**Kick-off: omnidirectional mecanum wheel cart**

Teaching workshops and small assembly shops move machines and crates through aisles where an ordinary cart can't steer. They want a low, battery-driven mecanum wheel cart that travels forwards and sideways and turns on the spot. We plan 50 a year. It is a middle-priced product: cost matters, but not ahead of safety or repair.

**Load and size**
- Payload 300 kg, centred and spread over its base.
- Flat, unobstructed load area of at least 850 x 340 mm, no higher than 360 mm.
- Passes a 900 mm doorway and turns on the spot in a 1.6 m aisle.
- At most 180 kg empty. A workshop hoist must be able to lift it whole.

**Floor and driving**
- Indoor concrete, dusty, wiped with a damp cloth.
- All four wheels keep contact over gradual hollows of 4 mm when empty and rises of 8 mm at full load.
- At least 35 mm clear of the floor between the wheels, at any load.
- At least 0.6 m/s at full load.
- Four hours of mixed driving on one charge. The supply is 48 V class, to suit the customers' equipment.

**People**
- It notices a standing person on any side and stops within 250 mm of travel from full speed. A loose crate must not slide off.
- Emergency stops within reach at both ends.
- With a flat battery it can still be pushed clear.

**Service**
- The customer's own staff change a battery, motor or wheel with hand tools.

**Our shop**
We are a small sheet-metal and machine shop that builds to order. There is one frame welder, and the tooling money covers one simple mould, with nothing for casting or press dies.

# The design

## What each wheel must carry

I take the empty cart at the 180 kg allowed. With 300 kg on it, each wheel carries 480 x 9.81 / 4 = 1,177 N.

A loose crate limits braking. At 2 m/s² it needs a friction coefficient of 0.2, which I take as the limit. That stop asks each wheel for 480 x 2 / 4 x 0.127 = 30 N m, more than steady driving on a level floor.

## Main choices

| Question | Loser | Why it loses | Chosen |
|---|---|---|---|
| Wheel contact | Trailing arm, 150 mm | An empty stop puts 11 N m into the arm: 76 N on a corner whose springs carry only 210 N | Vertical rails with springs |
| Wheel contact | Pivoting cross beam | No cushioning, and two wheels come off as one unit | Four separate corners |
| Deck | Folded 1.9 mm pan, 32 mm edges | 300 kg at mid-length gives 239 N m an edge: more than 350 MPa, beyond 304's yield | Flat sheet on a tube frame |
| Wheel support | Wheel on the reducer's 20 mm shaft | Wheel load and peak side force give 222 N m: about 280 MPa, reversing every turn | Separate axle and bearings |
| Sensing | One 270° scanner | A quarter of the surroundings stays blind | Two, at diagonal corners |

## Four wheels on a poor floor

Each carrier plate runs on two size 20 profile rails, 200 mm apart. Two struts outside them give 36 N/mm a corner. The empty cart presses the springs in by 5.9 mm. Travel from there is 5 mm down and 30 mm up.

The payload adds 735 N a corner, so the deck sinks 735 / 36 = 20 mm and 9.6 mm of bump travel remains. Stiffer springs would sink less, but an empty wheel would lose its load sooner in a hollow.

The wheel stands 146 mm outboard of the struts. Its load gives 172 N m, and the drive's peak side force at the floor, 114 / 0.127 = 900 N and 140 mm below the carriages' middle, adds 126 N m. Each carriage takes about 149 N m, against 350 N m allowed.

## A frame between the wheels

The wheels stand outside the 500 mm deck, so it can lie at 325 mm. Side, end and cross tubes are 50.8 x 31.75 x 3.175 mm. Ribs limit the unsupported deck to 129 mm. The worst side tube bending is 239 N m / 4,560 mm³ = 52 MPa.

Sixteen threaded bosses pass through the tubes and take the corner bolts from below. The eight in the side tubes also take the handle screws from above, so the hoist's pull goes straight into the frame. The handles stand along the deck's edges and leave 384 mm between them.

Two handles may have to lift the whole cart: 180 x 9.81 / 2 = 883 N each, or 1,325 N with a lifting factor of 1.5. Pulled up in the middle, a handle sees at most 1,325 x 256 / 4 = 85 N m. Slings up to 30° off the vertical add 28 N m at its bends. In strip of 52 x 8 mm even both at one spot, where they never meet, give 204 MPa, just inside 304's yield of 205 MPa; 4.76 mm strip would see 576 MPa.

## Turning the wheels

A 400 W motor gives 1.27 N m. Through a 50:1 reducer at 90 % that is 57 N m rated and 114 N m peak. The 30 N m of a full stop is about half the rated torque, which leaves room for uneven sharing. At 2,650 rpm the wheel turns at 53 rpm: 0.70 m/s.

Motor and reducer lie in line with the wheel and reach 216 mm inboard of the carrier. Left and right motors end 32 mm apart, just enough to draw one and its 30 mm shaft out of the reducer, so a right-angle gearbox isn't needed.

The axle runs in two 6008 bearings in a housing that reaches into the hub. The reducer's keyed shaft slides into the axle, which alone centres it. Its pilot has 1 mm of play in the carrier, so the two bearing sets don't bind.

## Eight rollers that make a round wheel

Each 254 mm wheel has eight rollers at 45°, held at both ends between 24 mm plates. The tread is 56 mm across in the middle and 35.8 mm at its ends, an arc that keeps the outline round. Each roller has two 6001 bearings. A steel sleeve between their inner rings takes the nuts' clamping force.

Left- and right-hand wheels sit so that the top rollers form an X. The plates are only 4 mm inside the tread, so a sharp strip higher than that can strike them in sideways travel.

## Seeing and stopping

The scanners hang on outriggers with their blind quarters facing the cart. Their plane is about 150 mm above the floor, or 130 mm under full load; at 290 mm, clear above the wheels, they would miss a person lying on the floor. So low, they have to look past the wheels, which reach 396 mm from the centre line. They stand at 400 mm and, at 62 mm across, make the cart 2 x (400 + 31) = 862 mm wide. Their field reaches 600 mm beyond the cart.

Between the right-hand wheels someone could stand close to the deck unseen. A side guard of folded sheet fills that gap out to 362 mm from the centre line, as the battery box does on the left. It leaves 63 mm beside each wheel, less than a 70 mm leg.

Ramping down at 2 m/s² takes 0.705² / 4 = 124 mm. The scanner's 80 ms adds 56 mm. After 0.5 s the motors lose torque and the spring-applied brakes close. Stopping on the brakes alone is estimated at 480 mm, still inside the field but beyond the 250 mm asked for. The ramp therefore has to be monitored, so that the brakes close as soon as it fails; how to do that without the crate sliding has to be worked out.

## Power and cables

The battery is 51.2 V, 30 Ah: 1,536 Wh. It feeds a 63 A breaker, a contactor and two bus bars. A tray under each end of the deck holds a two-channel driver for the two motors below it. Motor leads enter through split glands with slack loops for the wheel's travel. The drivers' supply leaves the battery box through its middle bushings, and the signals pass through the outer ones.

A key switch frees the brakes for pushing. With a flat battery, a hand-held 24 V pack on an outside socket feeds it.

## Pieces and how we make them

| Pieces | Material | Process and what it asks |
|---|---|---|
| Frame tubes, ribs | Stainless 304 | Sawn, drilled, TIG welded in a jig; the closed ribs need vents |
| Deck, handles, battery box, door, side guard | Stainless 304 | Laser cut, bent where needed; no press tools |
| Driver trays, battery bay | Aluminium 5052-H32 | Laser and bend; the trays get open corners, and slots for bend scatter |
| Carrier and top plates, posts, clevises | Aluminium 6061-T6 | Milled from plate and bar, black anodised |
| Wheel plates | Aluminium 6061-T6 | Turned, then eight indexed roller seats milled |
| Hubs, bearing housings, collars, roller cores | Aluminium 6061-T6 | Turned |
| Wheel axle | 42CrMo4 | Turned, keyways cut, hardened, ground |
| Roller tread | TPU | Moulded on its core; 1,600 a year justify the one mould |
| Buffers | TPU | Turned; too simple for a mould |
| Springs | Spring steel | Coiled |

Rails, dampers, motors, reducers, bearings, battery, drivers, scanners and safety relay are bought.

## Building and repairing it

1. Weld the frame and set its rivet nuts.
2. Bolt on the upper corner halves, with the post screws finger-tight.
3. Hang the battery box with its switchgear, slide in the battery, screw on its cover and the side guard, and hang the filled trays.
4. Lift in the carriers with their drives and screw them to the carriages. Stroke them once, then tighten the posts from above through the open frame.
5. Fit wheels, scanners and leads, and test with the wheels off the floor.
6. Fit deck and handles, then level the cart at the spring collars.

A wheel comes off after its hub cap and one M10 screw. The battery slides out sideways once the side guard and the cover behind it are off: six screws.

## Check against the brief

| Target | Verdict |
|---|---|
| 300 kg | To be tested; the members worked above hold |
| Load area 850 x 340 mm, height 360 mm | Met: 946 x 384 mm between screw heads and handles, at 325 mm |
| 900 mm door; 1.6 m aisle | Missed for now: 862 mm wide and a 1.48 m turning circle fit, but doorposts and walls then stand inside the scanners' 600 mm field and stop the cart unless it is narrowed there. The scanners need a second, narrow field, allowed only at a safely monitored crawl; how to monitor it has to be worked out. The 19 mm left on each side in the doorway has to be tried too |
| 180 kg empty | To be tested; estimate 176 kg, which leaves 4 kg for the button posts, the two notch guards and the scanners' bumpers asked for below |
| Hoist lifting | To be tested: sized for two handles taking it all, 1,325 N each with the lifting factor. They must be proof-loaded to that before the first lift. Each sling must be at least 800 mm long, to stay within 30° of the vertical |
| 4 mm hollow, 8 mm rise | Met: 5 and 9.6 mm |
| 35 mm clearance | Met: 42 mm under the posts at full bump |
| 0.6 m/s | Met: 0.70 m/s |
| Four hours | To be tested; allows 384 W on average |
| 48 V class | Met: 51.2 V |
| Person on any side | Missed in two places: neither scanner sees into the notches ahead of the front right wheel and behind the rear left one. Each is 559 - 452 = 107 mm by 400 - 250 = 150 mm, room for both of someone's 70 mm legs. A sheet guard must fill each notch until less than 70 mm is left, and still let the wheel come off. Elsewhere a 70 mm leg against the side guard or the battery box reaches 362 + 70 - 400 = 32 mm into the scanners' view, and one against an end wall 508 + 70 - 559 = 19 mm. Whether that is enough has to be tried |
| 250 mm stop, crate stays put | To be tested; 180 mm before relay and driver delays, but 480 mm if the ramp fails, so it has to be monitored |
| Stops at both ends | Partly met: one in each end wall, but only 262 mm above the floor, so the user has to stoop. Each must go up to hand height on a post against the end wall. The post's stiffness and closed wiring have to be worked out, and the buyer has to accept that it will hinder overhanging loads |
| Pushing with a flat battery | To be tested; needs the 24 V pack, which isn't in the parts list yet and must go out with each cart |
| Dust and damp wiping | To be tested; the trays aren't sealed against hosing |
| Hand-tool service | Met by layout; to be timed |
| Middle price | Not costed; bought parts and shop hours have to be priced before release |

I accept these weak spots:
- A load 100 mm off centre lengthwise takes another 6 mm of bump travel.
- Small, heavy feet between ribs can dent the deck and need a board.

One more stays open: the scanners are the cart's widest points, so a doorpost hits them first, and a knocked scanner may no longer see a person. Each needs a bumper, which isn't in the model yet. Its size, and the room it leaves in the doorway, must be settled before release.

The model that follows has neither the narrow field, nor the button posts, nor the notch guards, nor the scanners' bumpers, nor the ramp's monitoring. All five hold up its release, and so do the pricing, the handles' proof load and the trials of the scanners and the doorway: I won't send out a cart that may hurt someone, can't get through a door or has no price.

design.py (build123d, millimetres) builds the pieces and their assembly, and ends with product, the parts list, where each made piece names the folder of its shop programs. Part 1 of 4:

FILE: design.py
"""Mecanum load cart: 300 kg, four driven wheels on sprung rails, 48 V."""
import math
from collections import defaultdict

from build123d import *

# The front is at -x, so the left side is at -y.

# ---- fastener holes; every screw that has no lock nut is set with medium thread locker
CLEAR = {3: 3.4, 4: 4.5, 5: 5.5, 6: 6.6, 8: 9, 10: 11}  # ISO 273 medium
SINK = {5: 10, 6: 11, 10: 18}  # counterbores for ISO 4762 heads
PITCH = {3: 0.5, 4: 0.7, 5: 0.8, 6: 1, 8: 1.25, 10: 1.5}
DOWEL_D, DOWEL_L, DOWEL_TIGHT, DOWEL_SLIP = 6, 16, 5.97, 6.03
LEAD_IN, SLOT_PLAY = 0.5, 3  # slots take up what the bends scatter
CLINCH_NUTS = {4: (5.4, 7.9, 2), 6: (8.7, 11, 4)}  # self-clinching nuts: hole, body and height
RIVET_NUT_D, RIVET_NUT_HEAD, RIVET_NUT_L, RIVET_NUT_THREAD = 9, 11, 16, 6.5  # countersunk, M6

# ---- deck and frame
DECK_L, DECK_W, DECK_Z, DECK_T = 1010, 500, 325, 1.9
TUBE_W, TUBE_H, TUBE_WALL, TUBE_R = 50.8, 31.75, 3.175, 3.5
RIB_WALL, VENT_D = 1.6, 3
FRAME_TOP = DECK_Z - DECK_T
FRAME_LOW = FRAME_TOP - TUBE_H
FRAME_MID = FRAME_TOP - TUBE_H / 2
SIDE_Y, END_X = (DECK_W - TUBE_W) / 2, (DECK_L - TUBE_W) / 2
CROSS_L = DECK_W - 2 * TUBE_W
BOSS_D, BOSS_HOLE, BOSS_CHAMFER = 19, 19.05, 1.5  # the chamfer takes the weld
WHEEL_X = 325
BOLT_X, BOLT_Y = END_X - WHEEL_X, (218, 147)  # a corner's bolts: either side of its wheel, and out from the centre line
CROSS_X = WHEEL_X - BOLT_X
PLUG_T = 6.35  # the plates that close the side tubes
SIDE_L = DECK_L - 2 * PLUG_T
HANDLE_L, HANDLE_H, HANDLE_FEET, HANDLE_W, HANDLE_T, HANDLE_R = 264, 80, 340, 52, 8, 10
SPARE_D = 5  # the empty holes in the middle of deck edge and door

# ---- corner module; v is the depth inward from the carrier's outer face
WHEEL_R, CORNER_Y, MODULE_L = 127, 248, 360
CARRIER_H, CARRIER_T, CARRIER_CORNER = 138, 15.88, 6
TOP_T, TOP_V, TOP_W = 19.05, 1, 114
TOP_LOW = FRAME_LOW - TOP_T
RAIL_X, RAIL_L, RAIL_W, RAIL_H, RAIL_WAIST, RAIL_PITCH, RAIL_SINK = 100, 200, 20, 17.5, 14.6, 60, 8.5  # size 20 profile rail
BLOCK_H, BLOCK_GAP, BLOCK_W, BLOCK_L, BLOCK_STEEL, BLOCK_DEEP = 30, 4.6, 44, 92.2, 65.2, 6  # the long carriage, 350 N m
BLOCK_HOLES, BLOCK_Z = (32, 50), 140
RAIL_V = CARRIER_T + BLOCK_H
POST_W, POST_D, GROOVE_W, GROOVE_DEEP = 31.75, 50.8, 20.1, 2
POST_SCREWS = ((0, 11), (0, 36))  # from the rail's seat; two M10 at 40 N m
POST_DOWEL = (10, 23.5)  # only one: the post turns about it until its rail lies in the carrier plate's plane
POST_THREAD, POST_DOWEL_DEEP, RAIL_THREAD, TOP_END_THREAD = 24, 10, 14, 13
POST_SINK, CLEVIS_SINK, BLOCK_SINK, SEAT_SINK = 10.5, 8, 5.2, 6.5
BUMP, DROOP = 30, 5  # up and down from where the empty cart stands
STRUT_X, STRUT_V = 156, 66
CLEVIS_L, CLEVIS_W, CLEVIS_H, CLEVIS_SLOT, CLEVIS_BASE, CLEVIS_PIN = 45, 25.4, 31.75, 24.1, 10, 22  # the cheeks end clear of the damper's shoulder, so it hangs on its rubber eye alone
CLEVIS_SCREW_X, CLEVIS_THREAD, EYE_HOLE = 17, 11, 8.2
EYE_Z = TOP_LOW - CLEVIS_PIN
DAMPER_D, DAMPER_PITCH, DAMPER_L, DAMPER_NECK, DAMPER_BORE, DAMPER_GUIDE = 28, 1.5, 106, 13, 20, 12
EYE_D, EYE_L, ROD_D, PISTON_H, STEM_L, STEM_NOSE = 22, 24, 12, 10, 33, 3
PAD_D, PAD_T, PAD_SQUEEZE, PAD_HOLE, PAD_SPIGOT, PAD_ROOM_D = 22, 6, 1, 16, 1.5, 26  # the stem tilts between two rubber bushes, 0.6 N m a degree
STEM_SLEEVE_D, STEM_SLEEVE_L, STEM_WASHER_D, STEM_WASHER_T = 12, 14, 24, 2  # the nut clamps sleeve and washers to the rod's shoulder
HOLD_KEY, HOLD_DEEP = 4, 4  # hexagon socket that holds a stem or an axle against its lock nut
COLLAR_D, COLLAR_H, COLLAR_Z, COLLAR_SPIGOT_D, COLLAR_SPIGOT_H = 50, 8, 186, 33.4, 4
NOTCHES, NOTCH_W, NOTCH_DEEP = 6, 5, 2  # for a hook spanner
SET_SCREW_L, SET_SCREW_TIP = 10, 1  # locks the collar
SEAT_W, SEAT_H, SEAT_FOOT, SEAT_T, SEAT_Z = 48, 88.9, 76.2, 12.7, 84  # angle section
SEAT_POCKET_D, SEAT_SCREW_X, SEAT_SCREW_Z = 44.6, 13, (112, 158)
SEAT_WEB = STEM_SLEEVE_L - 2 * (PAD_T - PAD_SQUEEZE)  # between the bushes
SEAT_POCKET = SEAT_T - SEAT_WEB - (PAD_T - PAD_SQUEEZE) - STEM_WASHER_T  # the upper washer lies flush with its floor
SPRING_Z = SEAT_Z + SEAT_T - SEAT_POCKET
SPRING_D, SPRING_WIRE, SPRING_COILS, SPRING_PRELOAD = 44, 5, 6, 5.9  # 18 N/mm; the empty cart presses it in so far
SPRING_L = COLLAR_Z - SPRING_Z
BUFFER_D, BUFFER_BORE, BUFFER_CHAMFER = 32, 12.2, 3
BUFFER_H = EYE_Z - DAMPER_L - BUMP - SPRING_Z

# ---- wheel drive; z runs outward along the axle from the carrier's outer face
RATIO = 50
REDUCER_SQUARE, REDUCER_FLANGE, REDUCER_D, REDUCER_BODY, REDUCER_L = 90, 8, 80, 76, 98  # the motors end 32 apart, so each can be drawn off
REDUCER_PILOT, REDUCER_PCD, PILOT_H = 80, 100, 3  # frame 90
DRIVE_D, DRIVE_L, DRIVE_OUT, DRIVE_PLAY, DRIVE_SHOULDER_D = 20, 36, 40, 0.02, 25  # its output shaft, h7, which slides into the axle's H7 bore on mounting paste
DRIVE_KEY_W, DRIVE_KEY_L, DRIVE_KEY_DEEP, DRIVE_KEYWAY = 6, 28, 3.5, 12.8  # DIN 6885 for a 20 shaft
CARRIER_BORE = REDUCER_PILOT + 1  # centres the housing and clears the pilot: the axle alone centres the reducer, so that their bearings don't bind
MOTOR_SQUARE, MOTOR_FLANGE, MOTOR_L, MOTOR_PILOT, MOTOR_PCD, MOTOR_SHAFT, MOTOR_SHAFT_L = 60, 7, 118, 50, 70, 14, 30
CLAMP_D, CLAMP_L, CLAMP_Z, CLAMP_SLIT, CLAMP_SCREW = 40, 14, 13 - REDUCER_L, 1.5, (13, 6)  # the reducer's collar for the motor's shaft
MOTOR_STATOR, MOTOR_BRAKE, MOTOR_PLUGS, MOTOR_PLUG_OUT = 72, 98, (60, 85, 108), 42
BEARING_BORE, BEARING_D, BEARING_W, BEARING_SPAN, BEARING_Z = 40, 68, 15, 27, -5  # 6008; the outer rings stand still, and slide into H7
HOUSING_D, HOUSING_SPIGOT, HOUSING_L, HOUSING_FLANGE_D, HOUSING_FLANGE, HOUSING_PCD, HOUSING_WEB = 80, 12.2, 62, 124, 10, 104, 58
SPIGOT_PLAY, HUB_PLAY = 0.04, 0.1
SEAL_SHAFT, SEAL_D, SEAL_W = 45, 62, 8  # DIN 3760
SHOULDER_Z = BEARING_Z + 2 * BEARING_W + BEARING_SPAN
SPACER_D, SPACER_BORE = 67.8, 60
CLIP_GROOVE, CLIP_SLOT, CLIP_T = 37.5, 1.85, 1.75  # DIN 471, 40
BORE_CLIP_GROOVE, BORE_CLIP_SLOT, BORE_CLIP_T = 71, 2.65, 2.5  # DIN 472, 68
AXLE_START, AXLE_COLLAR_END, AXLE_END, AXLE_THREAD = -11, 66, 124.5, 21
AXLE_BORE_END, AXLE_RELIEF_D, AXLE_RELIEF_W = 26, 27, 5  # the bore for the reducer's shaft ends in a relief, where broach and wheel run out
AXLE_SEAT_D, AXLE_END_D = 40.01, 29.98  # k5 and g6
KEY_W, KEY_H, KEY_L, KEY_DEEP, KEY_Z, HUB_KEYWAY = 8, 7, 50, 4, 95, 18.3  # DIN 6885 for a 30 shaft

# ---- wheel; z from its middle plane, the first roller at +x
WHEEL_MID, WHEEL_HALF, WHEEL_TURN = 80, 64, 83
ROLLERS, ROLLER_ANGLE, ROLLER_CIRCLE = 8, 45, 99
PLATE_D, PLATE_T, PLATE_BORE, PLATE_CHAMFER, RECESS_D, RECESS_DEEP = 246, 24, 100, 2, 166, 8
PLATE_IN, RECESS_Z = WHEEL_HALF - PLATE_T, WHEEL_HALF - RECESS_DEEP
WHEEL_PCD, WHEEL_DOWEL_R = 140, 58
NUT_SEAT, NUT_SEAT_D = 80, 20  # along a roller's axle, from its middle
POCKET_STEPS = ((70, 17), (68.5, 19.5), (65.5, 22), (59.5, 28))  # floor and radius of the pocket round a roller's end
TREAD_L, TREAD_END_D, TREAD_EDGE = 135, 35.8, 1  # this arc keeps the outline round, and runs on 4 past the point where the next roller takes over
TREAD_D = 2 * (WHEEL_R - ROLLER_CIRCLE)
CORE_L, CORE_D, CORE_END_D, CORE_BELLY, CORE_TAPER, CORE_BORE, CORE_CHAMFER = 137, 41.2, 31, 44, 116, 24, 0.3
CORE_GROOVES, CORE_GROOVE_W = ((45, 31.5), (55, 28.5)), 3  # start and floor of the rings that lock the tread
ROLLER_BEARING_BORE, ROLLER_BEARING_D, ROLLER_BEARING_W = 12, 28, 8  # 6001
CORE_SEAT_D = 27.98  # N7, as the outer ring turns under the load; each ring lies on a shoulder, which takes the drive's thrust
PIN_D, PIN_HOLE, PIN_BODY, PIN_L = 9.525, 9.6, 157, 187  # drawn bar; its nuts are tightened to 12 N m
SHIM_D, SHIM_T, SHIM_SHANK_D, SHIM_SHANK = 16, 1.5, 12.01, 11  # k5; pressed through the inner ring, and on into the sleeve
SLEEVE_D, SLEEVE_WALL, SLEEVE_L = 15.875, 1.65, CORE_L - 2 * ROLLER_BEARING_W  # as long as the core between its shoulders, so no clamping passes the balls
SLEEVE_SQUEEZE = 0.06  # the nuts shorten it by so much; it is faced that much longer, and matched to its core within 0.03
HUB_BORE, HUB_FLANGE_D, HUB_FLANGE, HUB_SPIGOT, HUB_WAIST_D, HUB_BELL_D, HUB_CHAMFER = 30, 152, 10, 12, 128, 86, 2.5
HUB_HALF, HUB_SEAT = PLATE_IN + HUB_SPIGOT, AXLE_COLLAR_END - WHEEL_MID
END_WASHER_D, END_WASHER_T, END_RECESS_D, END_SINK_D = 34.5, 7, 35, 22.4  # ISO 10642 M10
COVER_D, COVER_T, COVER_BORE, COVER_CHAMFER, COVER_SINK_D, COVER_SINK = 165, 6.35, 55, 1, 11.5, 3.5
CAP_D, CAP_T, CAP_PCD, CAP_THREAD = 53, 4.76, 43, 10

# ---- battery box and its door
SHEET_T, THIN_T, BEND_R, RELIEF = 1.9, 1.52, 2, 5
CORNER_RELIEF, CORNER_GAP = 8, 0.5  # open corners of the trays
BOX_W, BOX_FRONT, BOX_BACK, DOOR_TOP = 270, -362, 249.5, 260
HINGE_L, HINGE_W, HINGE_T, HINGE_K, HINGE_PIN, HINGE_Z, RIVET_HOLE = 80, 50, 1.5, 7, 4, 131, 4.2
HINGE_HOLES = ((12.4, -30), (16.4, 0), (12.4, 30))
HINGE_Y = BOX_FRONT + SHEET_T + HINGE_K / 2
BOX_FLOOR = HINGE_Z - HINGE_K / 2
BOX_LOW = BOX_FLOOR - SHEET_T
BOX_LIP_BACK, BOX_STEP_Y, BOX_WALL_TOP = 4, -DECK_W / 2 + SHEET_T, 286
BOX_FLANGE_X, BOX_FLANGE_L, BOX_SCREW = 166, 250, (155, 112)
BOX_COVER_TOP = 315  # the battery slides out behind this cover
SIDE_GUARD_Z = (145, 172, 290, 315)  # lower edge, both shelves and upper edge; its screws stay in reach below and above the shelves
DUCT_Y, DUCT_Z = 98, 264  # the cables' ways along the cart
BUSH_HOLE, BUSH_BORE, BUSH_D, BUSH_LIP, BUSH_BARB, BUSH_NOSE = 28, 24, 32, 1.5, 0.4, 4
VENTS, VENT_PITCH, VENT_W, VENT_L, VENT_Z = 9, 24, 6, 26, 272
DOOR_W, DOOR_EAR_Z, DOOR_FLANGE_TOP = 264, 266, 289.5
HOOK_X, HOOK_Z, HOOK_L, HOOK_W, HOOK_T, HOOK_HOLE = 102, 306, 28, 11, 3.04, 6.2
HOOK_BUSH_D, HOOK_BUSH_L, HOOK_BUSH_BORE, HOOK_BUSH_FLANGE_D, HOOK_BUSH_FLANGE = 6, 3.85, 4.2, 10, 1
WAVE_D, WAVE_T, WAVE_SQUEEZE = 11, 0.35, 0.1  # 50 N on the hook, which a fingertip turns with 7 N
GASKET_W, GASKET_H, GASKET_SQUEEZE = 10, 6, 2  # under the frame, behind the door's flange
STAY_DOOR, STAY_WALL, STAY_EYE_T, STAY_EYE_L = (123, 246), (-300, 245), 1, 14  # studs for the open door's two wire stays: x and z, y and z
PANEL_Z, BREAKER_X, SOCKET_X, METER_X = 212, -29, 16, 80
BREAKER_W, BREAKER_H, BREAKER_NOSE, BREAKER_OUT, BREAKER_DEEP = 17.8, 80, 45, 11, 52
BREAKER_MOUTH, BREAKER_MOUTH_Z, BREAKER_MOUTH_DEEP = 7.5, -25, 12  # a terminal in each end
FEED_TONGUE, FEED_BLOCK, FEED_REACH = 4.5, 16, 25  # takes the battery's lead in from the side, under the door's shelf
PILLAR_X, PILLAR_L = 14.5, 45  # carries the free end of the breaker's rail
BREAKER_RAIL = SHEET_T + PILLAR_L
LEVER_Y, LEVER_Z, LEVER_SWING = -8, 7, 35
DIN_W, DIN_WEB, DIN_FOOT, DIN_END, DIN_STUD = 35, -16, -40, 20, (-30, 9)  # EN 60715 rail width
SOCKET_HOLE, SOCKET_SCREW_X, SOCKET_FLANGE = 22.5, 20, 3
METER_BEZEL, METER_HOLE = (48, 29), (45.5, 26.5)
BATTERY_SIZE, BATTERY_NOSE, BATTERY_GRIP = (200, 400, 125), 5, (120, 50, 40)
BATTERY_EARS, BATTERY_EAR_T, BATTERY_SCREW_X, BATTERY_SCREW_Z = (254, 100), 3, 116, (30, 95)  # at one end only, so it seats only one way round
BATTERY_Y = (DECK_W - BATTERY_SIZE[1]) / 2
BAY_PLAY, BAY_FRONT, BAY_FOOT, BAY_RIVET_X, BAY_RIVET_Y = 1.2, -140, 125, 115, (-120, 45, 210)  # guides the battery and carries the cables over it
BAY_MOUTH = DECK_W / 2 - BATTERY_EAR_T
PLUG_BODY, PLUG_NOSE, PLUG_Z, PLUG_POLE_X = (40, 24, 30), (32, 28, 14), 16, -10  # the battery's plug
PLUG_GAP = 2  # the ears stop the battery; pack, bay and holes together scatter by 1.85
PLUG_Y = BATTERY_Y - (BATTERY_SIZE[1] + PLUG_BODY[1]) / 2 - PLUG_GAP
CONTACT_D, CONTACT_OUT, CONTACT_PITCH = 6, 16, 14  # its pins enter the battery by 12 to 16, once the nose has centred them
CONTACTOR_AT, SHUNT_AT, FUSE_AT, PRECHARGE_AT, BASE_SCREW = (-92, -235), (98, -235), (54, -280), (-95, -172), 25
BAR_Y, BAR_SIZE, BAR_POST_X, BAR_TAP_X, INSULATOR_D, INSULATOR_H = (-250, -205), (100, 20, 6.35), 40, 20, 20, 25
LUGS = {"Cable lug": (1.6, 12.5, 7, 18), "Small lug": (0.8, 11.5, 4.5, 13)}  # upright, M6: palm, and the barrel's offset, size and height
GUARD_T, GUARD_R, GUARD_W, GUARD_Y, GUARD_TOP, GUARD_BACK, GUARD_SLOT = 2, 4, 248, -298, 246, -215, 11
GUARD_FOOT_X, GUARD_FOOT_W, GUARD_FOOT, GUARD_STUD_Y = 42, 32, -320, -311

# ---- driver trays under the deck, as the rear one lies
TRAY_T, TRAY_R, TRAY_W, TRAY_LOW, TRAY_TOP, TRAY_SIDE_TOP = 3.04, 4, 262, 232, 318, 290  # top plates, frame and deck close it above
TRAY_FLANGE_X, TRAY_WALL_X, TRAY_SCREW_X, TRAY_SCREW_Y = 170, 204, 184, 78
TRAY_FLOOR = TRAY_LOW + TRAY_T
MOTOR_DUCT, MOTOR_LEADS = (238, 45), ((9, 7), (0, 4), (-9, 5))  # x and y of a motor's gland; place in it and size of the leads for power, brake and encoder
GLAND_D, GLAND_FLATS, GLAND_H, GLAND_NUT_FLATS = 32, 37, 16, 39  # the plugs pass the bare hole
GLAND_THREAD, GLAND_NUT_T, GLAND_PLAY = 9, 4, 0.3
JUNCTION_X, JUNCTION_SIZE, JUNCTION_SCREW = 244, (26, 38, 12), 19  # the terminal block for the brakes, between the glands
DRIVER_X, DRIVER_SIZE, DRIVER_SCREW, FOOT_T = 328, (105, 146, 40), (40, 79), 3
RESISTOR_Y, RESISTOR_SIZE, RESISTOR_SCREW = 106, (100, 30, 15), 56
UNIT_AT, UNIT_SIZE, UNIT_SCREW, UNIT_EAR = (441, 72), (86, 78, 34), 49, 30
BOARD_L, BOARD_W, BOARD_T, BOARD_SCREW, BOARD_HOLE, STANDOFF_H = 100, 76, 1.6, (45, 33), 3.2, 10
BOARD_PLUGS = {"supply": (-33, 20), "key": (-33, 0), "brakes": (-33, -12), "bus": (-33, -24), "rescue": (-8, -28)}
STOP_Z, STOP_HOLE = 262, 22.3
SWITCH_Y, SWITCH_Z, SWITCH_HOLE = 55, 279, 16.2  # reset button and brake release, in the front tray
PORT_Z, PORT_HOLE, PORT_Y = 274, 16.2, 100  # two M12 sockets in each end wall: one for a scanner; the other for the brakes' rescue pack in front, and for Ethernet at the rear
ANTENNA_Y, ANTENNA_D, ANTENNA_H, ANTENNA_STUD, ANTENNA_STUD_L, ANTENNA_HOLE = 55, 44, 20, 12, 10, 12.3  # beside the rear stop button, above the scanners' plane

# ---- scanner outrigger, as the front one lies
BRACKET_T, BRACKET_SIZE, BRACKET_LOW, BRACKET_SCREW_Y = 4.76, 90, 232, (-236, -178)
PACKER_T, PACKER_H, PACKER_L, PACKER_Y, PACKER_SCREW = 9.525, 38.1, 48, -224, 12
CRADLE_W, CRADLE_H, CRADLE_L, CRADLE_Y, CRADLE_T, CRADLE_R = 80, 40, 233, -431, 3.04, 3.8
CRADLE_LOW = 92  # so low that the scanners see a person lying on the floor
PACKER_DROP = BRACKET_LOW - CRADLE_LOW
CRADLE_X = -DECK_L / 2 - BRACKET_T - PACKER_T - CRADLE_W / 2
SCANNER_W, SCANNER_D, SCANNER_H, SCANNER_BASE, SCANNER_Y, SCANNER_PCD = 62, 54, 76, 33, 31, 52
SCANNER_LID, SCANNER_SEAM, SCANNER_CROWN = 6, 0.6, 2  # its lid's height, the seam under it and its rounded edge
SCANNER_TURN, SCANNER_TAIL = -45, 8  # its back, with the lead and the blind quarter, faces the cart's diagonal

ON = (Align.CENTER, Align.CENTER, Align.MIN)
UNDER = (Align.CENTER, Align.CENTER, Align.MAX)
SIDES = (-1, 1)


def four(x, y):
    return [(i * x, j * y) for i in SIDES for j in SIDES]


def ring(diameter, count, start=0):
    return [(diameter / 2 * math.cos(a), diameter / 2 * math.sin(a)) for a in (math.radians(start + k * 360 / count) for k in range(count))]


def half_section(*points):
    """Half of a round piece's section, from (diameter, z) corners."""
    with BuildSketch(Plane.XZ) as section:
        Polygon(*[(d / 2, z) for d, z in points], align=None)
    return section.sketch


def bent_section(plane, t, r, *points):
    """Section of a bent sheet, from the corners of its middle line."""
    with BuildSketch(plane) as section:
        with BuildLine():
            FilletPolyline(*points, radius=r + t / 2)
        trace(line_width=t)
    return section.sketch


def circles(plane, d, points):
    with BuildSketch(plane) as holes:
        with Locations(*points):
            Circle(d / 2)
    return holes.sketch


def tube_section(plane, w, wall):
    with BuildSketch(plane) as section:
        RectangleRounded(w, TUBE_H, TUBE_R)
        RectangleRounded(w - 2 * wall, TUBE_H - 2 * wall, TUBE_R - wall, mode=Mode.SUBTRACT)
    return section.sketch


# ======================================================================== frame and deck
# The tubes lie along x about their middle, with the outside of the frame at -y.
SIDE_BOSSES = [(i * x, SIDE_Y - BOLT_Y[0]) for i in SIDES for x in (CROSS_X, END_X)]
CROSS_BOSSES = [(i * BOLT_Y[1], 0) for i in SIDES]
END_BOSSES = [*CROSS_BOSSES, (0, 0)]
HOOK_HOLES = [(i * HOOK_X, HOOK_Z - FRAME_MID) for i in SIDES]
END_HANGERS = [(x, 0) for x in (-TRAY_SCREW_Y, TRAY_SCREW_Y, -BRACKET_SCREW_Y[1])]  # for a tray and an outrigger
CROSS_HANGERS = [(i * y, CROSS_X - x) for x, y in (BOX_SCREW, (TRAY_SCREW_X, TRAY_SCREW_Y)) for i in SIDES]  # for the box and a tray
OUTER_WALL, LOWER_WALL = Plane.XZ.offset(TUBE_W / 2).location, Location((0, 0, -TUBE_H / 2), (180, 0, 0))
PLUG_HOLE, END_VENT = (BRACKET_SCREW_Y[0] + SIDE_Y, 0), (TUBE_W, 0)
HANDLE_BOLTS = four(CROSS_X, BOLT_Y[0]) + four(END_X, BOLT_Y[0])
DECK_SCREWS = [(i * END_X, 0) for i in SIDES]


def make_side_tube():
    with BuildPart() as tube:
        extrude(tube_section(Plane.YZ, TUBE_W, TUBE_WALL), amount=SIDE_L / 2, both=True)
        extrude(circles(Plane.XY, BOSS_HOLE, SIDE_BOSSES), amount=TUBE_H, both=True, mode=Mode.SUBTRACT)
        extrude(circles(Plane.XZ, 4, HOOK_HOLES), amount=TUBE_W, mode=Mode.SUBTRACT)  # M4
        extrude(circles(Plane.XZ, SPARE_D, [(0, 0)]), amount=TUBE_W, mode=Mode.SUBTRACT)
    return tube.part


def make_end_tube():
    with BuildPart() as tube:
        extrude(tube_section(Plane.YZ, TUBE_W, TUBE_WALL), amount=CROSS_L / 2, both=True)
        extrude(circles(Plane.XY, BOSS_HOLE, END_BOSSES), amount=TUBE_H, both=True, mode=Mode.SUBTRACT)
        with Locations(OUTER_WALL):
            with Locations(*END_HANGERS):
                CounterSinkHole(RIVET_NUT_D / 2, RIVET_NUT_HEAD / 2, 2 * TUBE_WALL, 90)
        extrude(circles(Plane.XY, VENT_D, [END_VENT]), amount=-TUBE_H, mode=Mode.SUBTRACT)  # vent for welding
    return tube.part


def make_cross_tube():
    with BuildPart() as tube:
        extrude(tube_section(Plane.YZ, TUBE_W, TUBE_WALL), amount=CROSS_L / 2, both=True)
        extrude(circles(Plane.XY, BOSS_HOLE, CROSS_BOSSES), amount=TUBE_H, both=True, mode=Mode.SUBTRACT)
        with Locations(*[Pos(x, y, 0) * LOWER_WALL for x, y in CROSS_HANGERS]):
            CounterSinkHole(RIVET_NUT_D / 2, RIVET_NUT_HEAD / 2, 2 * TUBE_WALL, 90)
        extrude(circles(Plane.XY, VENT_D, [(0, 0)]), amount=-TUBE_H, mode=Mode.SUBTRACT)  # vent for welding
    return tube.part


def make_deck_rib():
    with BuildPart() as tube:
        extrude(tube_section(Plane.YZ, TUBE_H, RIB_WALL), amount=CROSS_L / 2, both=True)
        extrude(circles(Plane.XY, VENT_D, [(0, 0)]), amount=-TUBE_H, mode=Mode.SUBTRACT)  # vent for welding
    return tube.part


def make_tube_plug():
    with BuildPart() as plug:
        with BuildSketch():
            RectangleRounded(TUBE_W, TUBE_H, TUBE_R)
            with Locations(PLUG_HOLE):
                Circle(6 / 2, mode=Mode.SUBTRACT)  # M6
        extrude(amount=PLUG_T)
    return plug.part


def tapped_boss(screw_d):
    with BuildPart() as boss:
        Cylinder(BOSS_D / 2, TUBE_H)
        chamfer(boss.edges().filter_by(GeomType.CIRCLE), BOSS_CHAMFER)
        Hole(screw_d / 2)
    return boss.part


def make_frame_boss():  # M10 for a handle above and a corner module below
    return tapped_boss(10)


def make_deck_boss():  # M8
    return tapped_boss(8)


def make_deck():
    with BuildPart() as deck:
        with BuildSketch():
            RectangleRounded(DECK_L, DECK_W, BEND_R)
            with Locations(*HANDLE_BOLTS):
                Circle(CLEAR[10] / 2, mode=Mode.SUBTRACT)
            with Locations(*DECK_SCREWS):
                Circle(CLEAR[8] / 2, mode=Mode.SUBTRACT)
        extrude(amount=DECK_T)
    return deck.part


def make_handle():
    foot, leg, low, top = HANDLE_FEET / 2, (HANDLE_L - HANDLE_T) / 2, HANDLE_T / 2, HANDLE_H - HANDLE_T / 2
    with BuildPart() as handle:
        extrude(bent_section(Plane.XZ, HANDLE_T, HANDLE_R, (-foot, low), (-leg, low), (-leg, top), (leg, top), (leg, low), (foot, low)), amount=HANDLE_W / 2, both=True)
        fillet(handle.edges().filter_by(Axis.Z).filter_by(lambda e: abs(e.center().X) > foot - 1), BEND_R)
        extrude(circles(Plane.XY, CLEAR[10], [(i * BOLT_X, 0) for i in SIDES]), amount=HANDLE_T, mode=Mode.SUBTRACT)
    return handle.part


# ======================================================================== suspension
TOP_BOLTS = [(i * BOLT_X, CORNER_Y - y) for i in SIDES for y in BOLT_Y]
TOP_POST_SCREWS = [(i * RAIL_X + x, RAIL_V + y) for i in SIDES for x, y in POST_SCREWS]
TOP_DOWELS = [(i * RAIL_X + POST_DOWEL[0], RAIL_V + POST_DOWEL[1]) for i in SIDES]
TOP_CLEVIS_SCREWS = [(i * STRUT_X, STRUT_V + j * CLEVIS_SCREW_X) for i in SIDES for j in SIDES]
TOP_END_HOLE = (CORNER_Y + BRACKET_SCREW_Y[0], TOP_T / 2)
RAIL_HOLES = [k * RAIL_PITCH for k in (-1, 0, 1)]
BLOCK_SCREWS = [(i * RAIL_X + x, BLOCK_Z - WHEEL_R + y) for i in SIDES for x, y in four(BLOCK_HOLES[0] / 2, BLOCK_HOLES[1] / 2)]
SEAT_SCREWS = [(i * STRUT_X + j * SEAT_SCREW_X, z - WHEEL_R) for i in SIDES for j in SIDES for z in SEAT_SCREW_Z]
SEAT_HOLES = [(j * SEAT_SCREW_X, z - SEAT_Z) for j in SIDES for z in SEAT_SCREW_Z]
SEAT_REACH = STRUT_V - CARRIER_T
REDUCER_SCREWS, HOUSING_SCREWS, MOTOR_SCREWS = ring(REDUCER_PCD, 4, 45), ring(HOUSING_PCD, 4), ring(MOTOR_PCD, 4, 45)


def make_top_plate():
    with BuildPart() as plate:
        with BuildSketch():
            with Locations((0, TOP_V + TOP_W / 2)):
                RectangleRounded(MODULE_L, TOP_W, BEND_R)
        extrude(amount=TOP_T)
        with Locations((0, 0, TOP_T)):
            with Locations(*TOP_BOLTS):
                Hole(CLEAR[10] / 2)
            with Locations(*TOP_POST_SCREWS):
                CounterBoreHole(CLEAR[10] / 2, SINK[10] / 2, POST_SINK)
            with Locations(*TOP_CLEVIS_SCREWS):
                CounterBoreHole(CLEAR[5] / 2, SINK[5] / 2, CLEVIS_SINK)
            with Locations(*TOP_DOWELS):
                Hole(DOWEL_SLIP / 2)
        add(tapped(Plane((-MODULE_L / 2, *TOP_END_HOLE), z_dir=(-1, 0, 0)), 6, TOP_END_THREAD, [(0, 0)]), mode=Mode.SUBTRACT)  # steadies an outrigger
    return plate.part


def tapped(plane, d, depth, points):
    """Blind tapped holes into a face: the thread, and the drill's run beyond it."""
    core, deep = d - PITCH[d], depth + 3 * PITCH[d]
    with BuildPart() as hole:
        revolve(half_section((0, 0), (d, 0), (d, -depth), (core, -depth), (core, -deep), (0, -deep - 0.3 * core)), Axis.Z)
    return [plane * Pos(*p) * hole.part for p in points]


def make_post():
    """Hangs from z = 0; the rail's seat is y = 0."""
    with BuildPart() as post:
        with BuildSketch():
            with Locations((0, POST_D / 2 - GROOVE_DEEP)):
                Rectangle(POST_W, POST_D)
            with Locations((0, -GROOVE_DEEP / 2)):
                Rectangle(GROOVE_W, GROOVE_DEEP, mode=Mode.SUBTRACT)  # locates the size 20 rail
        extrude(amount=-RAIL_L)
        add(tapped(Plane.XY, 10, POST_THREAD, POST_SCREWS), mode=Mode.SUBTRACT)
        add(tapped(Plane.XZ, 5, RAIL_THREAD, [(0, z - RAIL_L / 2) for z in RAIL_HOLES]), mode=Mode.SUBTRACT)
        extrude(circles(Plane.XY, DOWEL_TIGHT, [POST_DOWEL]), amount=-POST_DOWEL_DEEP, mode=Mode.SUBTRACT)
    return post.part


def make_carrier_plate():
    """The wheel's axis is z; the outer face is z = 0."""
    with BuildPart() as plate:
        with BuildSketch():
            chamfer(Rectangle(MODULE_L, CARRIER_H).vertices(), CARRIER_CORNER)
        extrude(amount=-CARRIER_T)
        Hole(CARRIER_BORE / 2)
        chamfer(plate.faces().sort_by(Axis.Z)[-1].inner_wires()[0].edges(), LEAD_IN)
        with Locations(*BLOCK_SCREWS):
            CounterBoreHole(CLEAR[5] / 2, SINK[5] / 2, BLOCK_SINK)
        with Locations(*SEAT_SCREWS):
            CounterBoreHole(CLEAR[6] / 2, SINK[6] / 2, SEAT_SINK)
        with Locations(*REDUCER_SCREWS):
            Hole(6 / 2)  # M6
        with Locations(*HOUSING_SCREWS):
            Hole(8 / 2)  # M8
    return plate.part


def make_clevis():
    with BuildPart() as clevis:
        Box(CLEVIS_L, CLEVIS_W, CLEVIS_H, align=UNDER)
        with Locations((0, 0, -CLEVIS_BASE)):
            Box(CLEVIS_SLOT, CLEVIS_W, CLEVIS_H, align=UNDER, mode=Mode.SUBTRACT)
        extrude(circles(Plane.YZ, EYE_HOLE, [(0, -CLEVIS_PIN)]), amount=-CLEVIS_L, mode=Mode.SUBTRACT)
        extrude(circles(Plane.YZ, 8, [(0, -CLEVIS_PIN)]), amount=CLEVIS_L, mode=Mode.SUBTRACT)  # M8
        add(tapped(Plane.XY, 5, CLEVIS_THREAD, [(i * CLEVIS_SCREW_X, 0) for i in SIDES]), mode=Mode.SUBTRACT)
    return clevis.part


def make_spring_seat():
    with BuildPart() as seat:
        with BuildSketch(Plane.YZ):
            Polygon((0, 0), (SEAT_FOOT, 0), (SEAT_FOOT, SEAT_T), (SEAT_T, SEAT_T), (SEAT_T, SEAT_H), (0, SEAT_H), align=None)
        extrude(amount=SEAT_W / 2, both=True)
        with Locations((0, SEAT_REACH, SEAT_T)):
            Hole(SEAT_POCKET_D / 2, SEAT_POCKET)
            CounterBoreHole(PAD_HOLE / 2, PAD_ROOM_D / 2, SEAT_T - SEAT_WEB)  # for the stem's bushes
        extrude(circles(Plane.XZ, 6, SEAT_HOLES), amount=-SEAT_T, mode=Mode.SUBTRACT)  # M6
    return seat.part


SET_SCREW_SEAT = Plane((0, DAMPER_D / 2, COLLAR_H / 2), z_dir=(0, 1, 0))


def make_preload_collar():
    """Tapped M28 x 1.5; the spring bears on z = 0."""
    with BuildPart() as collar:
        revolve(half_section((DAMPER_D, -COLLAR_SPIGOT_H), (COLLAR_SPIGOT_D, -COLLAR_SPIGOT_H), (COLLAR_SPIGOT_D, 0), (COLLAR_D, 0), (COLLAR_D, COLLAR_H), (DAMPER_D, COLLAR_H)), Axis.Z)
        chamfer(collar.edges().filter_by(GeomType.CIRCLE).filter_by(lambda e: e.radius > COLLAR_D / 2 - 1), LEAD_IN)
        with BuildSketch():
            with PolarLocations(COLLAR_D / 2 - NOTCH_DEEP + NOTCH_W, NOTCHES):
                SlotOverall(2 * NOTCH_W, NOTCH_W)
        extrude(amount=COLLAR_H, mode=Mode.SUBTRACT)
        extrude(circles(SET_SCREW_SEAT.offset(-SET_SCREW_TIP), 4, [(0, 0)]), amount=COLLAR_D, mode=Mode.SUBTRACT)  # M4
    return collar.part


def make_spring():
    with BuildPart() as spring:
        Cylinder(SPRING_D / 2, SPRING_L, align=ON)
        Hole(SPRING_D / 2 - SPRING_WIRE)
    return spring.part


def make_buffer():  # polyurethane; it ends the bump and centres the spring
    with BuildPart() as buffer:
        Cylinder(BUFFER_D / 2, BUFFER_H, align=ON)
        chamfer(buffer.edges().sort_by(Axis.Z)[-1], BUFFER_CHAMFER)
        Hole(BUFFER_BORE / 2)
    return buffer.part


def make_stem_bush():
    """Bears on the seat's web at z = 0, and is drawn at its free height."""
    c = LEAD_IN
    with BuildPart() as bush:
        revolve(half_section((STEM_SLEEVE_D, -PAD_SPIGOT), (PAD_HOLE - 2 * c, -PAD_SPIGOT), (PAD_HOLE, c - PAD_SPIGOT), (PAD_HOLE, 0), (PAD_D, 0), (PAD_D, PAD_T - c), (PAD_D - 2 * c, PAD_T),
                             (STEM_SLEEVE_D, PAD_T)), Axis.Z)
    return bush.part


def make_stem_sleeve():
    return sleeve(EYE_HOLE, STEM_SLEEVE_D, STEM_SLEEVE_L, 0.3)


def rail_section(play):
    w, n, h = RAIL_W / 2 + play, RAIL_WAIST / 2 + play, RAIL_H
    half = [(w, 0), (w, 0.45 * h), (n, 0.58 * h), (n, 0.68 * h), (w, 0.8 * h), (w, 0.95 * h + play), (w - 0.05 * h, h + play)]
    with BuildSketch(Plane.YZ) as section:
        Polygon(*half, *[(-y, z) for y, z in half[::-1]], align=None)
    return section.sketch


def make_rail():
    with BuildPart() as rail:
        extrude(rail_section(0), amount=RAIL_L / 2, both=True)
        with Locations(*[(x, 0, RAIL_H) for x in RAIL_HOLES]):
            CounterBoreHole(6 / 2, 9.5 / 2, RAIL_SINK)
    return rail.part


def make_carriage():
    with BuildPart() as block:
        with Locations((0, 0, BLOCK_GAP)):
            Box(BLOCK_STEEL, BLOCK_W, BLOCK_H - BLOCK_GAP, align=ON)
            Box(BLOCK_L, BLOCK_W - 1, BLOCK_H - BLOCK_GAP - 1, align=ON)  # end caps with their wipers
        extrude(rail_section(0.1), amount=BLOCK_L, both=True, mode=Mode.SUBTRACT)
        extrude(circles(Plane.XY.offset(BLOCK_H), 5, four(BLOCK_HOLES[1] / 2, BLOCK_HOLES[0] / 2)), amount=-BLOCK_DEEP, mode=Mode.SUBTRACT)
    return block.part


DAMPER_FLOOR = DAMPER_GUIDE - DAMPER_L  # both parts are drawn from the middle of the eye
ROD_SHOULDER = SPRING_Z - EYE_Z


def make_damper_body():
    top, guide = -DAMPER_NECK, ROD_D + 0.1
    with BuildPart() as body:
        revolve(half_section((0, 0), (EYE_D - 4, 0), (EYE_D - 4, top), (DAMPER_D, top), (DAMPER_D, -DAMPER_L), (guide, -DAMPER_L), (guide, DAMPER_FLOOR),
                             (DAMPER_BORE, DAMPER_FLOOR), (DAMPER_BORE, top - DAMPER_GUIDE), (0, top - DAMPER_GUIDE)), Axis.Z)
        Cylinder(EYE_D / 2, EYE_L, rotation=(0, 90, 0))
        Cylinder(EYE_HOLE / 2, EYE_L, rotation=(0, 90, 0), mode=Mode.SUBTRACT)
    return body.part


def make_damper_rod():
    low, piston, tip = DAMPER_FLOOR + DROOP, DAMPER_BORE - 0.1, ROD_SHOULDER - STEM_L
    with BuildPart() as rod:
        revolve(half_section((0, low + PISTON_H), (piston, low + PISTON_H), (piston, low), (ROD_D, low), (ROD_D, ROD_SHOULDER), (8, ROD_SHOULDER),
                             (8, tip + STEM_NOSE), (5.5, tip), (0, tip)), Axis.Z)
        extrude(hexagon(Plane.XY.offset(tip), HOLD_KEY), amount=HOLD_DEEP, mode=Mode.SUBTRACT)
    return rod.part


# ======================================================================== wheel drive
def make_bearing_housing():
    c, low, spigot, seal = LEAD_IN, -HOUSING_SPIGOT, CARRIER_BORE - SPIGOT_PLAY, HOUSING_L - SEAL_W
    with BuildPart() as housing:
        revolve(half_section((BEARING_D + 2 * c, low), (spigot - 2 * c, low), (spigot, low + c), (spigot, 0), (HOUSING_FLANGE_D, 0), (HOUSING_FLANGE_D, HOUSING_FLANGE),
                             (HOUSING_D, HOUSING_FLANGE), (HOUSING_D, HOUSING_L - c), (HOUSING_D - 2 * c, HOUSING_L), (SEAL_D + 2 * c, HOUSING_L), (SEAL_D, HOUSING_L - c),
                             (SEAL_D, seal), (HOUSING_WEB, seal), (HOUSING_WEB, SHOULDER_Z), (BEARING_D, SHOULDER_Z), (BEARING_D, BEARING_Z),
                             (BORE_CLIP_GROOVE, BEARING_Z), (BORE_CLIP_GROOVE, BEARING_Z - BORE_CLIP_SLOT), (BEARING_D, BEARING_Z - BORE_CLIP_SLOT), (BEARING_D, low + c)), Axis.Z)
        extrude(circles(Plane.XY, CLEAR[8], HOUSING_SCREWS), amount=HOUSING_FLANGE, mode=Mode.SUBTRACT)
    return housing.part


def sleeve(bore, d, h, edge=0.0):
    with BuildPart() as part:
        Cylinder(d / 2, h, align=ON)
        Hole(bore / 2)
        if edge:
            chamfer(part.edges().filter_by(GeomType.CIRCLE), edge)
    return part.part


def make_bearing_spacer():
    return sleeve(SPACER_BORE, SPACER_D, BEARING_SPAN, LEAD_IN)


def key_outline(plane, length, width):
    with BuildSketch(plane) as outline:
        SlotOverall(length, width)
    return outline.sketch


def keyway(plane, width, reach):
    with BuildSketch(plane) as section:
        Rectangle(reach, width, align=(Align.MIN, Align.CENTER))
    return section.sketch


KEY_SEAT = Plane((HUB_BORE / 2 - KEY_DEEP, 0, KEY_Z), x_dir=(0, 0, 1), z_dir=(1, 0, 0))


def make_wheel_axle():
    c, groove, relief = LEAD_IN, BEARING_Z, AXLE_BORE_END - AXLE_RELIEF_W
    with BuildPart() as axle:
        revolve(half_section((0, AXLE_BORE_END), (AXLE_RELIEF_D, AXLE_BORE_END), (AXLE_RELIEF_D, relief), (DRIVE_D, relief), (DRIVE_D, AXLE_START + 2 * c), (DRIVE_D + 4 * c, AXLE_START),
                             (AXLE_SEAT_D - 2 * c, AXLE_START), (AXLE_SEAT_D, AXLE_START + c), (AXLE_SEAT_D, groove - CLIP_SLOT), (CLIP_GROOVE, groove - CLIP_SLOT),
                             (CLIP_GROOVE, groove), (AXLE_SEAT_D, groove), (AXLE_SEAT_D, SHOULDER_Z), (SEAL_SHAFT, SHOULDER_Z), (SEAL_SHAFT, AXLE_COLLAR_END - 4 * c),
                             (SEAL_SHAFT - 3 * c, AXLE_COLLAR_END), (AXLE_END_D, AXLE_COLLAR_END), (AXLE_END_D, AXLE_END - 2 * c), (AXLE_END_D - 4 * c, AXLE_END), (0, AXLE_END)), Axis.Z)
        extrude(keyway(Plane.XY.offset(AXLE_START), DRIVE_KEY_W, DRIVE_KEYWAY), amount=relief - AXLE_START, mode=Mode.SUBTRACT)
        extrude(key_outline(KEY_SEAT, KEY_L, KEY_W), amount=KEY_H, mode=Mode.SUBTRACT)
        add(tapped(Plane.XY.offset(AXLE_END), 10, AXLE_THREAD, [(0, 0)]), mode=Mode.SUBTRACT)
    return axle.part


def make_key(width, height, length):
    with BuildPart() as key:
        extrude(key_outline(Plane.XY, length, width), amount=height)
        chamfer(key.edges().filter_by(Plane.XY), 0.3)
    return key.part


def make_axle_bearing_inner():
    return sleeve(BEARING_BORE, 49, BEARING_W, 1)


def make_axle_bearing_outer():  # with its balls and seals
    return sleeve(49.6, BEARING_D, BEARING_W, 1)


def make_shaft_seal():
    """The air side is z = 0."""
    d, w = SEAL_SHAFT, SEAL_W
    with BuildPart() as seal:
        revolve(half_section((SEAL_D - 1.2, 0), (SEAL_D, 0.1 * w), (SEAL_D, 0.9 * w), (SEAL_D - 1.2, w), (SEAL_D - 4.5, w), (SEAL_D - 4.5, 0.28 * w), (d + 5, 0.28 * w),
                             (d + 5.5, 0.95 * w), (d + 3.6, 0.95 * w), (d, 0.72 * w), (d + 3.3, 0.28 * w), (d + 3.5, 0)), Axis.Z)
    return seal.part


def make_circlip():
    inner, band, lug, gap = CLIP_GROOVE / 2, 4.4, 6, 5.6
    with BuildPart() as clip:
        with BuildSketch():
            with Locations((0, 0.2 * band)):
                Circle(inner + 0.8 * band)
            Rectangle(gap + 10, inner + lug, align=(Align.CENTER, Align.MAX))
            Circle(inner + lug, mode=Mode.INTERSECT)
            Circle(inner, mode=Mode.SUBTRACT)
            Rectangle(gap, inner + 2 * lug, align=(Align.CENTER, Align.MAX), mode=Mode.SUBTRACT)
            with Locations(*[(i * (gap + 5) / 2, -inner - band / 2) for i in SIDES]):
                Circle(2.5 / 2, mode=Mode.SUBTRACT)
        extrude(amount=CLIP_T)
    return clip.part


def make_bore_circlip():
    outer, band, lug, gap = BORE_CLIP_GROOVE / 2, 6.1, 7.8, 9
    with BuildPart() as clip:
        with BuildSketch():
            Circle(outer)
            with Locations((0, -0.2 * band)):
                Circle(outer - 0.8 * band, mode=Mode.SUBTRACT)
            with Locations((0, -outer)):
                Rectangle(gap + 12, 2 * lug)
                Rectangle(gap, 4 * lug, mode=Mode.SUBTRACT)
            Circle(outer, mode=Mode.INTERSECT)
            with Locations(*[(i * (gap + 6) / 2, lug - outer - 3) for i in SIDES]):
                Circle(3 / 2, mode=Mode.SUBTRACT)
        extrude(amount=BORE_CLIP_T)
    return clip.part


def square(plane, side, corner):
    with BuildSketch(plane) as outline:
        Rectangle(side, side)
        chamfer(outline.vertices(), corner)
    return outline.sketch


# The reducer's parts are drawn from its mounting face.
JOURNAL_D, JOURNAL_PLAY, GEAR_ROOM_D, GEAR_ROOM = 30, 0.06, 66, (-22, -45, -64)
DRIVE_KEY_SEAT = Plane((DRIVE_D / 2 - DRIVE_KEY_DEEP, 0, DRIVE_OUT - DRIVE_L / 2), x_dir=(0, 0, 1), z_dir=(1, 0, 0))
CLAMP_FACE = Plane((*CLAMP_SCREW, CLAMP_Z), x_dir=(1, 0, 0), z_dir=(0, 1, 0))


def make_reducer_case():
    front, _, back = GEAR_ROOM
    with BuildPart() as case:
        extrude(square(Plane.XY, REDUCER_SQUARE, 4), amount=-REDUCER_FLANGE)
        Cylinder(REDUCER_PILOT / 2, PILOT_H, align=ON)
        chamfer(case.edges().group_by(Axis.Z)[-1], LEAD_IN)
        Cylinder(REDUCER_D / 2, REDUCER_BODY, align=UNDER)
        extrude(square(Plane.XY.offset(-REDUCER_BODY), MOTOR_SQUARE, 2), amount=REDUCER_BODY - REDUCER_L)
        mouth, bore = DRIVE_SHOULDER_D + JOURNAL_PLAY, JOURNAL_D + JOURNAL_PLAY
        revolve(half_section((0, PILOT_H), (mouth, PILOT_H), (mouth, front), (GEAR_ROOM_D, front), (GEAR_ROOM_D, back), (bore, back), (bore, PILOT_H + 0.5 - REDUCER_L),
                             (MOTOR_PILOT, PILOT_H + 0.5 - REDUCER_L), (MOTOR_PILOT, -REDUCER_L), (0, -REDUCER_L)), Axis.Z, mode=Mode.SUBTRACT)
        extrude(circles(Plane.XY.offset(-REDUCER_L), CLAMP_D + 4, [(0, 0)]), amount=REDUCER_L - REDUCER_BODY - 1, mode=Mode.SUBTRACT)
        extrude(circles(CLAMP_FACE, SINK[5], [(0, 0)]), amount=MOTOR_SQUARE, mode=Mode.SUBTRACT)  # for the collar's key
        extrude(circles(Plane.XY, CLEAR[6], REDUCER_SCREWS), amount=-REDUCER_FLANGE, mode=Mode.SUBTRACT)
        extrude(circles(Plane.XY.offset(-REDUCER_L), 5, MOTOR_SCREWS), amount=12, mode=Mode.SUBTRACT)
    return case.part


def make_reducer_output():
    """The second stage's carrier and its keyed shaft, which runs in the reducer's own bearings and seal."""
    front, middle, _ = GEAR_ROOM
    carrier, shaft, shoulder = GEAR_ROOM_D - 4, DRIVE_D - DRIVE_PLAY, DRIVE_OUT - DRIVE_L
    with BuildPart() as output:
        revolve(half_section((0, DRIVE_OUT), (shaft - 2, DRIVE_OUT), (shaft, DRIVE_OUT - 1), (shaft, shoulder), (DRIVE_SHOULDER_D, shoulder), (DRIVE_SHOULDER_D, front - 0.1),
                             (carrier, front - 0.1), (carrier, middle + 0.1), (0, middle + 0.1)), Axis.Z)
        extrude(key_outline(DRIVE_KEY_SEAT, DRIVE_KEY_L, DRIVE_KEY_W), amount=DRIVE_KEY_W, mode=Mode.SUBTRACT)
    return output.part

def make_reducer_input():
    """The clamping sleeve, the first sun and its thrust collar."""
    _, middle, back = GEAR_ROOM
    mouth, floor = CLAMP_Z - CLAMP_L / 2, MOTOR_SHAFT_L + 1 - REDUCER_L
    with BuildPart() as shaft:
        revolve(half_section((0, middle), (12, middle), (12, back + 4), (CLAMP_D, back + 4), (CLAMP_D, back + 0.1), (JOURNAL_D, back + 0.1), (JOURNAL_D, mouth + CLAMP_L),
                             (CLAMP_D, mouth + CLAMP_L), (CLAMP_D, mouth), (MOTOR_SHAFT, mouth), (MOTOR_SHAFT, floor), (0, floor)), Axis.Z)
        with Locations((0, 0, mouth)):
            Box(CLAMP_D, CLAMP_SLIT, floor - mouth, align=(Align.MIN, Align.CENTER, Align.MIN), mode=Mode.SUBTRACT)
        extrude(circles(CLAMP_FACE, SINK[5], [(0, 0)]), amount=CLAMP_D, mode=Mode.SUBTRACT)
        extrude(circles(CLAMP_FACE, CLEAR[5], [(0, 0)]), amount=-CLAMP_SCREW[1], mode=Mode.SUBTRACT)
        extrude(circles(CLAMP_FACE, 5, [(0, 0)]), amount=-CLAMP_D, mode=Mode.SUBTRACT)  # M5
    return shaft.part


def motor_inside(play):
    """Shaft, rotor, brake disc and encoder disc."""
    d, p, end = MOTOR_SHAFT + 2 * play, play, MOTOR_L - 4
    return half_section((0, MOTOR_SHAFT_L), (d, MOTOR_SHAFT_L), (d, p - 14), (32 + 8 * p, p - 14), (32 + 8 * p, 6 - MOTOR_STATOR - p), (d, 6 - MOTOR_STATOR - p),
                        (d, 16 - MOTOR_BRAKE + 4 * p), (42 + 8 * p, 16 - MOTOR_BRAKE + 4 * p), (42 + 8 * p, 11 - MOTOR_BRAKE - 4 * p), (d, 11 - MOTOR_BRAKE - 4 * p),
                        (d, 6 - end + 8 * p), (36 + 8 * p, 6 - end + 8 * p), (36 + 8 * p, 4 - end - 8 * p), (0, 4 - end - 8 * p))


def make_motor_case():
    with BuildPart() as case:
        extrude(square(Plane.XY, MOTOR_SQUARE, 2), amount=-MOTOR_FLANGE)
        Cylinder((MOTOR_PILOT - SPIGOT_PLAY) / 2, PILOT_H, align=ON)
        extrude(square(Plane.XY, MOTOR_SQUARE, 18.5), amount=-MOTOR_STATOR)  # stator
        extrude(square(Plane.XY, MOTOR_SQUARE - 1, 18), amount=-MOTOR_BRAKE)  # brake
        Cylinder(MOTOR_SQUARE / 2 - 3, MOTOR_L, align=UNDER)  # encoder cap
        with Locations(*[(0, 0, -z) for z in MOTOR_PLUGS]):
            Box(MOTOR_PLUG_OUT, 20, 16, align=(Align.MIN, Align.CENTER, Align.CENTER))  # keyed plugs: power, brake and encoder
        revolve(motor_inside(0.05), Axis.Z, mode=Mode.SUBTRACT)
        extrude(circles(Plane.XY, CLEAR[5], MOTOR_SCREWS), amount=-MOTOR_FLANGE, mode=Mode.SUBTRACT)
    return case.part


def make_motor_rotor():
    with BuildPart() as rotor:
        revolve(motor_inside(0), Axis.Z)
    return rotor.part


# ======================================================================== mecanum wheel
WHEEL_SCREWS, CAP_SCREWS = ring(WHEEL_PCD, ROLLERS), ring(CAP_PCD, ROLLERS, 180 / ROLLERS)


def roller_frames(hand):
    """Each roller's middle, with z along its axle and x away from the wheel's axis; hand is 1 for a left wheel."""
    return [Rot(0, 0, k * 360 / ROLLERS) * Pos(ROLLER_CIRCLE, 0, 0) * Rot(-hand * ROLLER_ANGLE, 0, 0) for k in range(ROLLERS)]


def roller_seat():
    """What is cut from a plate at one roller: pocket, hole and the nut's seat."""
    with BuildPart() as cut:
        for floor, radius in POCKET_STEPS:
            with BuildSketch(Plane.XY.offset(floor)):
                Circle(radius)
                Rectangle(TREAD_D, 2 * radius, align=(Align.MIN, Align.CENTER))  # open to the rim
            extrude(amount=-floor)
        Cylinder(PIN_HOLE / 2, NUT_SEAT, align=ON)
        with Locations((0, 0, NUT_SEAT)):
            Cylinder(NUT_SEAT_D / 2, TREAD_D, align=ON)
    return cut.part


def make_left_wheel_plate():
    c, rim, seat = LEAD_IN, PLATE_CHAMFER, roller_seat()
    seats = [frame * seat for frame in roller_frames(1)]
    with BuildPart() as plate:
        revolve(half_section((PLATE_BORE + 4 * c, PLATE_IN), (PLATE_D - 4 * c, PLATE_IN), (PLATE_D, PLATE_IN + 2 * c), (PLATE_D, WHEEL_HALF - rim), (PLATE_D - 2 * rim, WHEEL_HALF),
                             (RECESS_D + 2 * c, WHEEL_HALF), (RECESS_D, WHEEL_HALF - c), (RECESS_D, RECESS_Z), (PLATE_BORE, RECESS_Z), (PLATE_BORE, PLATE_IN + 2 * c)), Axis.Z)
        add(seats, mode=Mode.SUBTRACT)
        extrude(circles(Plane.XY, CLEAR[6], WHEEL_SCREWS), amount=WHEEL_HALF, mode=Mode.SUBTRACT)
        extrude(circles(Plane.XY, DOWEL_D, [(WHEEL_DOWEL_R, 0)]), amount=WHEEL_HALF, mode=Mode.SUBTRACT)
    return plate.part


def make_right_wheel_plate():
    left = make_left_wheel_plate()
    with BuildPart() as plate:
        add(left)
        mirror(about=Plane.XZ, mode=Mode.REPLACE)
    return plate.part


def make_hub():
    c, spigot, inner, recess = LEAD_IN, PLATE_BORE - HUB_PLAY, PLATE_IN - HUB_FLANGE, HUB_HALF - END_WASHER_T
    half = [(HUB_WAIST_D, inner), (HUB_FLANGE_D - 2 * HUB_CHAMFER, inner), (HUB_FLANGE_D, inner + HUB_CHAMFER), (HUB_FLANGE_D, PLATE_IN), (spigot, PLATE_IN),
            (spigot, HUB_HALF - c), (spigot - 2 * c, HUB_HALF)]
    with BuildPart() as hub:
        revolve(half_section((HUB_BELL_D, -HUB_HALF), *[(d, -z) for d, z in half[::-1]], *half, (END_RECESS_D, HUB_HALF), (END_RECESS_D, recess), (HUB_BORE, recess),
                             (HUB_BORE, HUB_SEAT + 2 * c), (HUB_BORE + 4 * c, HUB_SEAT), (HUB_BELL_D, HUB_SEAT)), Axis.Z)
        extrude(keyway(Plane.XY, KEY_W, HUB_KEYWAY), amount=HUB_HALF, both=True, mode=Mode.SUBTRACT)
        extrude(circles(Plane.XY, 6, WHEEL_SCREWS), amount=PLATE_IN, both=True, mode=Mode.SUBTRACT)  # M6
        extrude(circles(Plane.XY.offset(-PLATE_IN), DOWEL_TIGHT, [(WHEEL_DOWEL_R, 0)]), amount=HUB_FLANGE, mode=Mode.SUBTRACT)
        add(tapped(Plane.XY.offset(HUB_HALF), 5, CAP_THREAD, CAP_SCREWS), mode=Mode.SUBTRACT)
    return hub.part


def make_end_washer():
    with BuildPart() as washer:
        Cylinder(END_WASHER_D / 2, END_WASHER_T, align=UNDER)
        chamfer(washer.edges().filter_by(GeomType.CIRCLE), LEAD_IN)
        CounterSinkHole(CLEAR[10] / 2, END_SINK_D / 2, counter_sink_angle=90)
    return washer.part


def make_wheel_cover():
    with BuildPart() as cover:
        Cylinder(COVER_D / 2, COVER_T, align=ON)
        Hole(COVER_BORE / 2)
        chamfer(cover.edges().group_by(Axis.Z)[-1], COVER_CHAMFER)
        with Locations(*[(x, y, COVER_T) for x, y in WHEEL_SCREWS]):
            CounterBoreHole(CLEAR[6] / 2, COVER_SINK_D / 2, COVER_SINK)
    return cover.part


def make_hub_cap():
    with BuildPart() as cap:
        Cylinder(CAP_D / 2, CAP_T, align=ON)
        with Locations(*CAP_SCREWS):
            Hole(CLEAR[5] / 2)
    return cap.part


def core_outside(end=CORE_L / 2):
    half = [(CORE_D, CORE_BELLY / 2), (CORE_END_D, CORE_TAPER / 2), (CORE_END_D, end)]
    return [(d, -z) for d, z in half[::-1]] + half


def core_body():
    with BuildPart() as body:
        revolve(half_section((0, -CORE_L / 2), *core_outside(), (0, CORE_L / 2)), Axis.Z)
        for side in SIDES:
            for z, floor in CORE_GROOVES:
                near, far = side * z, side * (z + CORE_GROOVE_W)
                revolve(half_section((floor, near), (CORE_D, near), (CORE_D, far), (floor, far)), Axis.Z, mode=Mode.SUBTRACT)
    return body.part


def core_inside():
    """A bearing's seat, from its lead-in to its shoulder."""
    end, seat, c = CORE_L / 2, SLEEVE_L / 2, CORE_CHAMFER
    return [(CORE_SEAT_D + 2 * c, end), (CORE_SEAT_D, end - c), (CORE_SEAT_D, seat), (CORE_BORE, seat)]


def make_roller_core():
    bore = [(0, CORE_L / 2), *core_inside()]
    with BuildPart() as core:
        add(core_body())
        revolve(half_section(*bore, *[(d, -z) for d, z in bore[::-1]]), Axis.Z, mode=Mode.SUBTRACT)
    return core.part
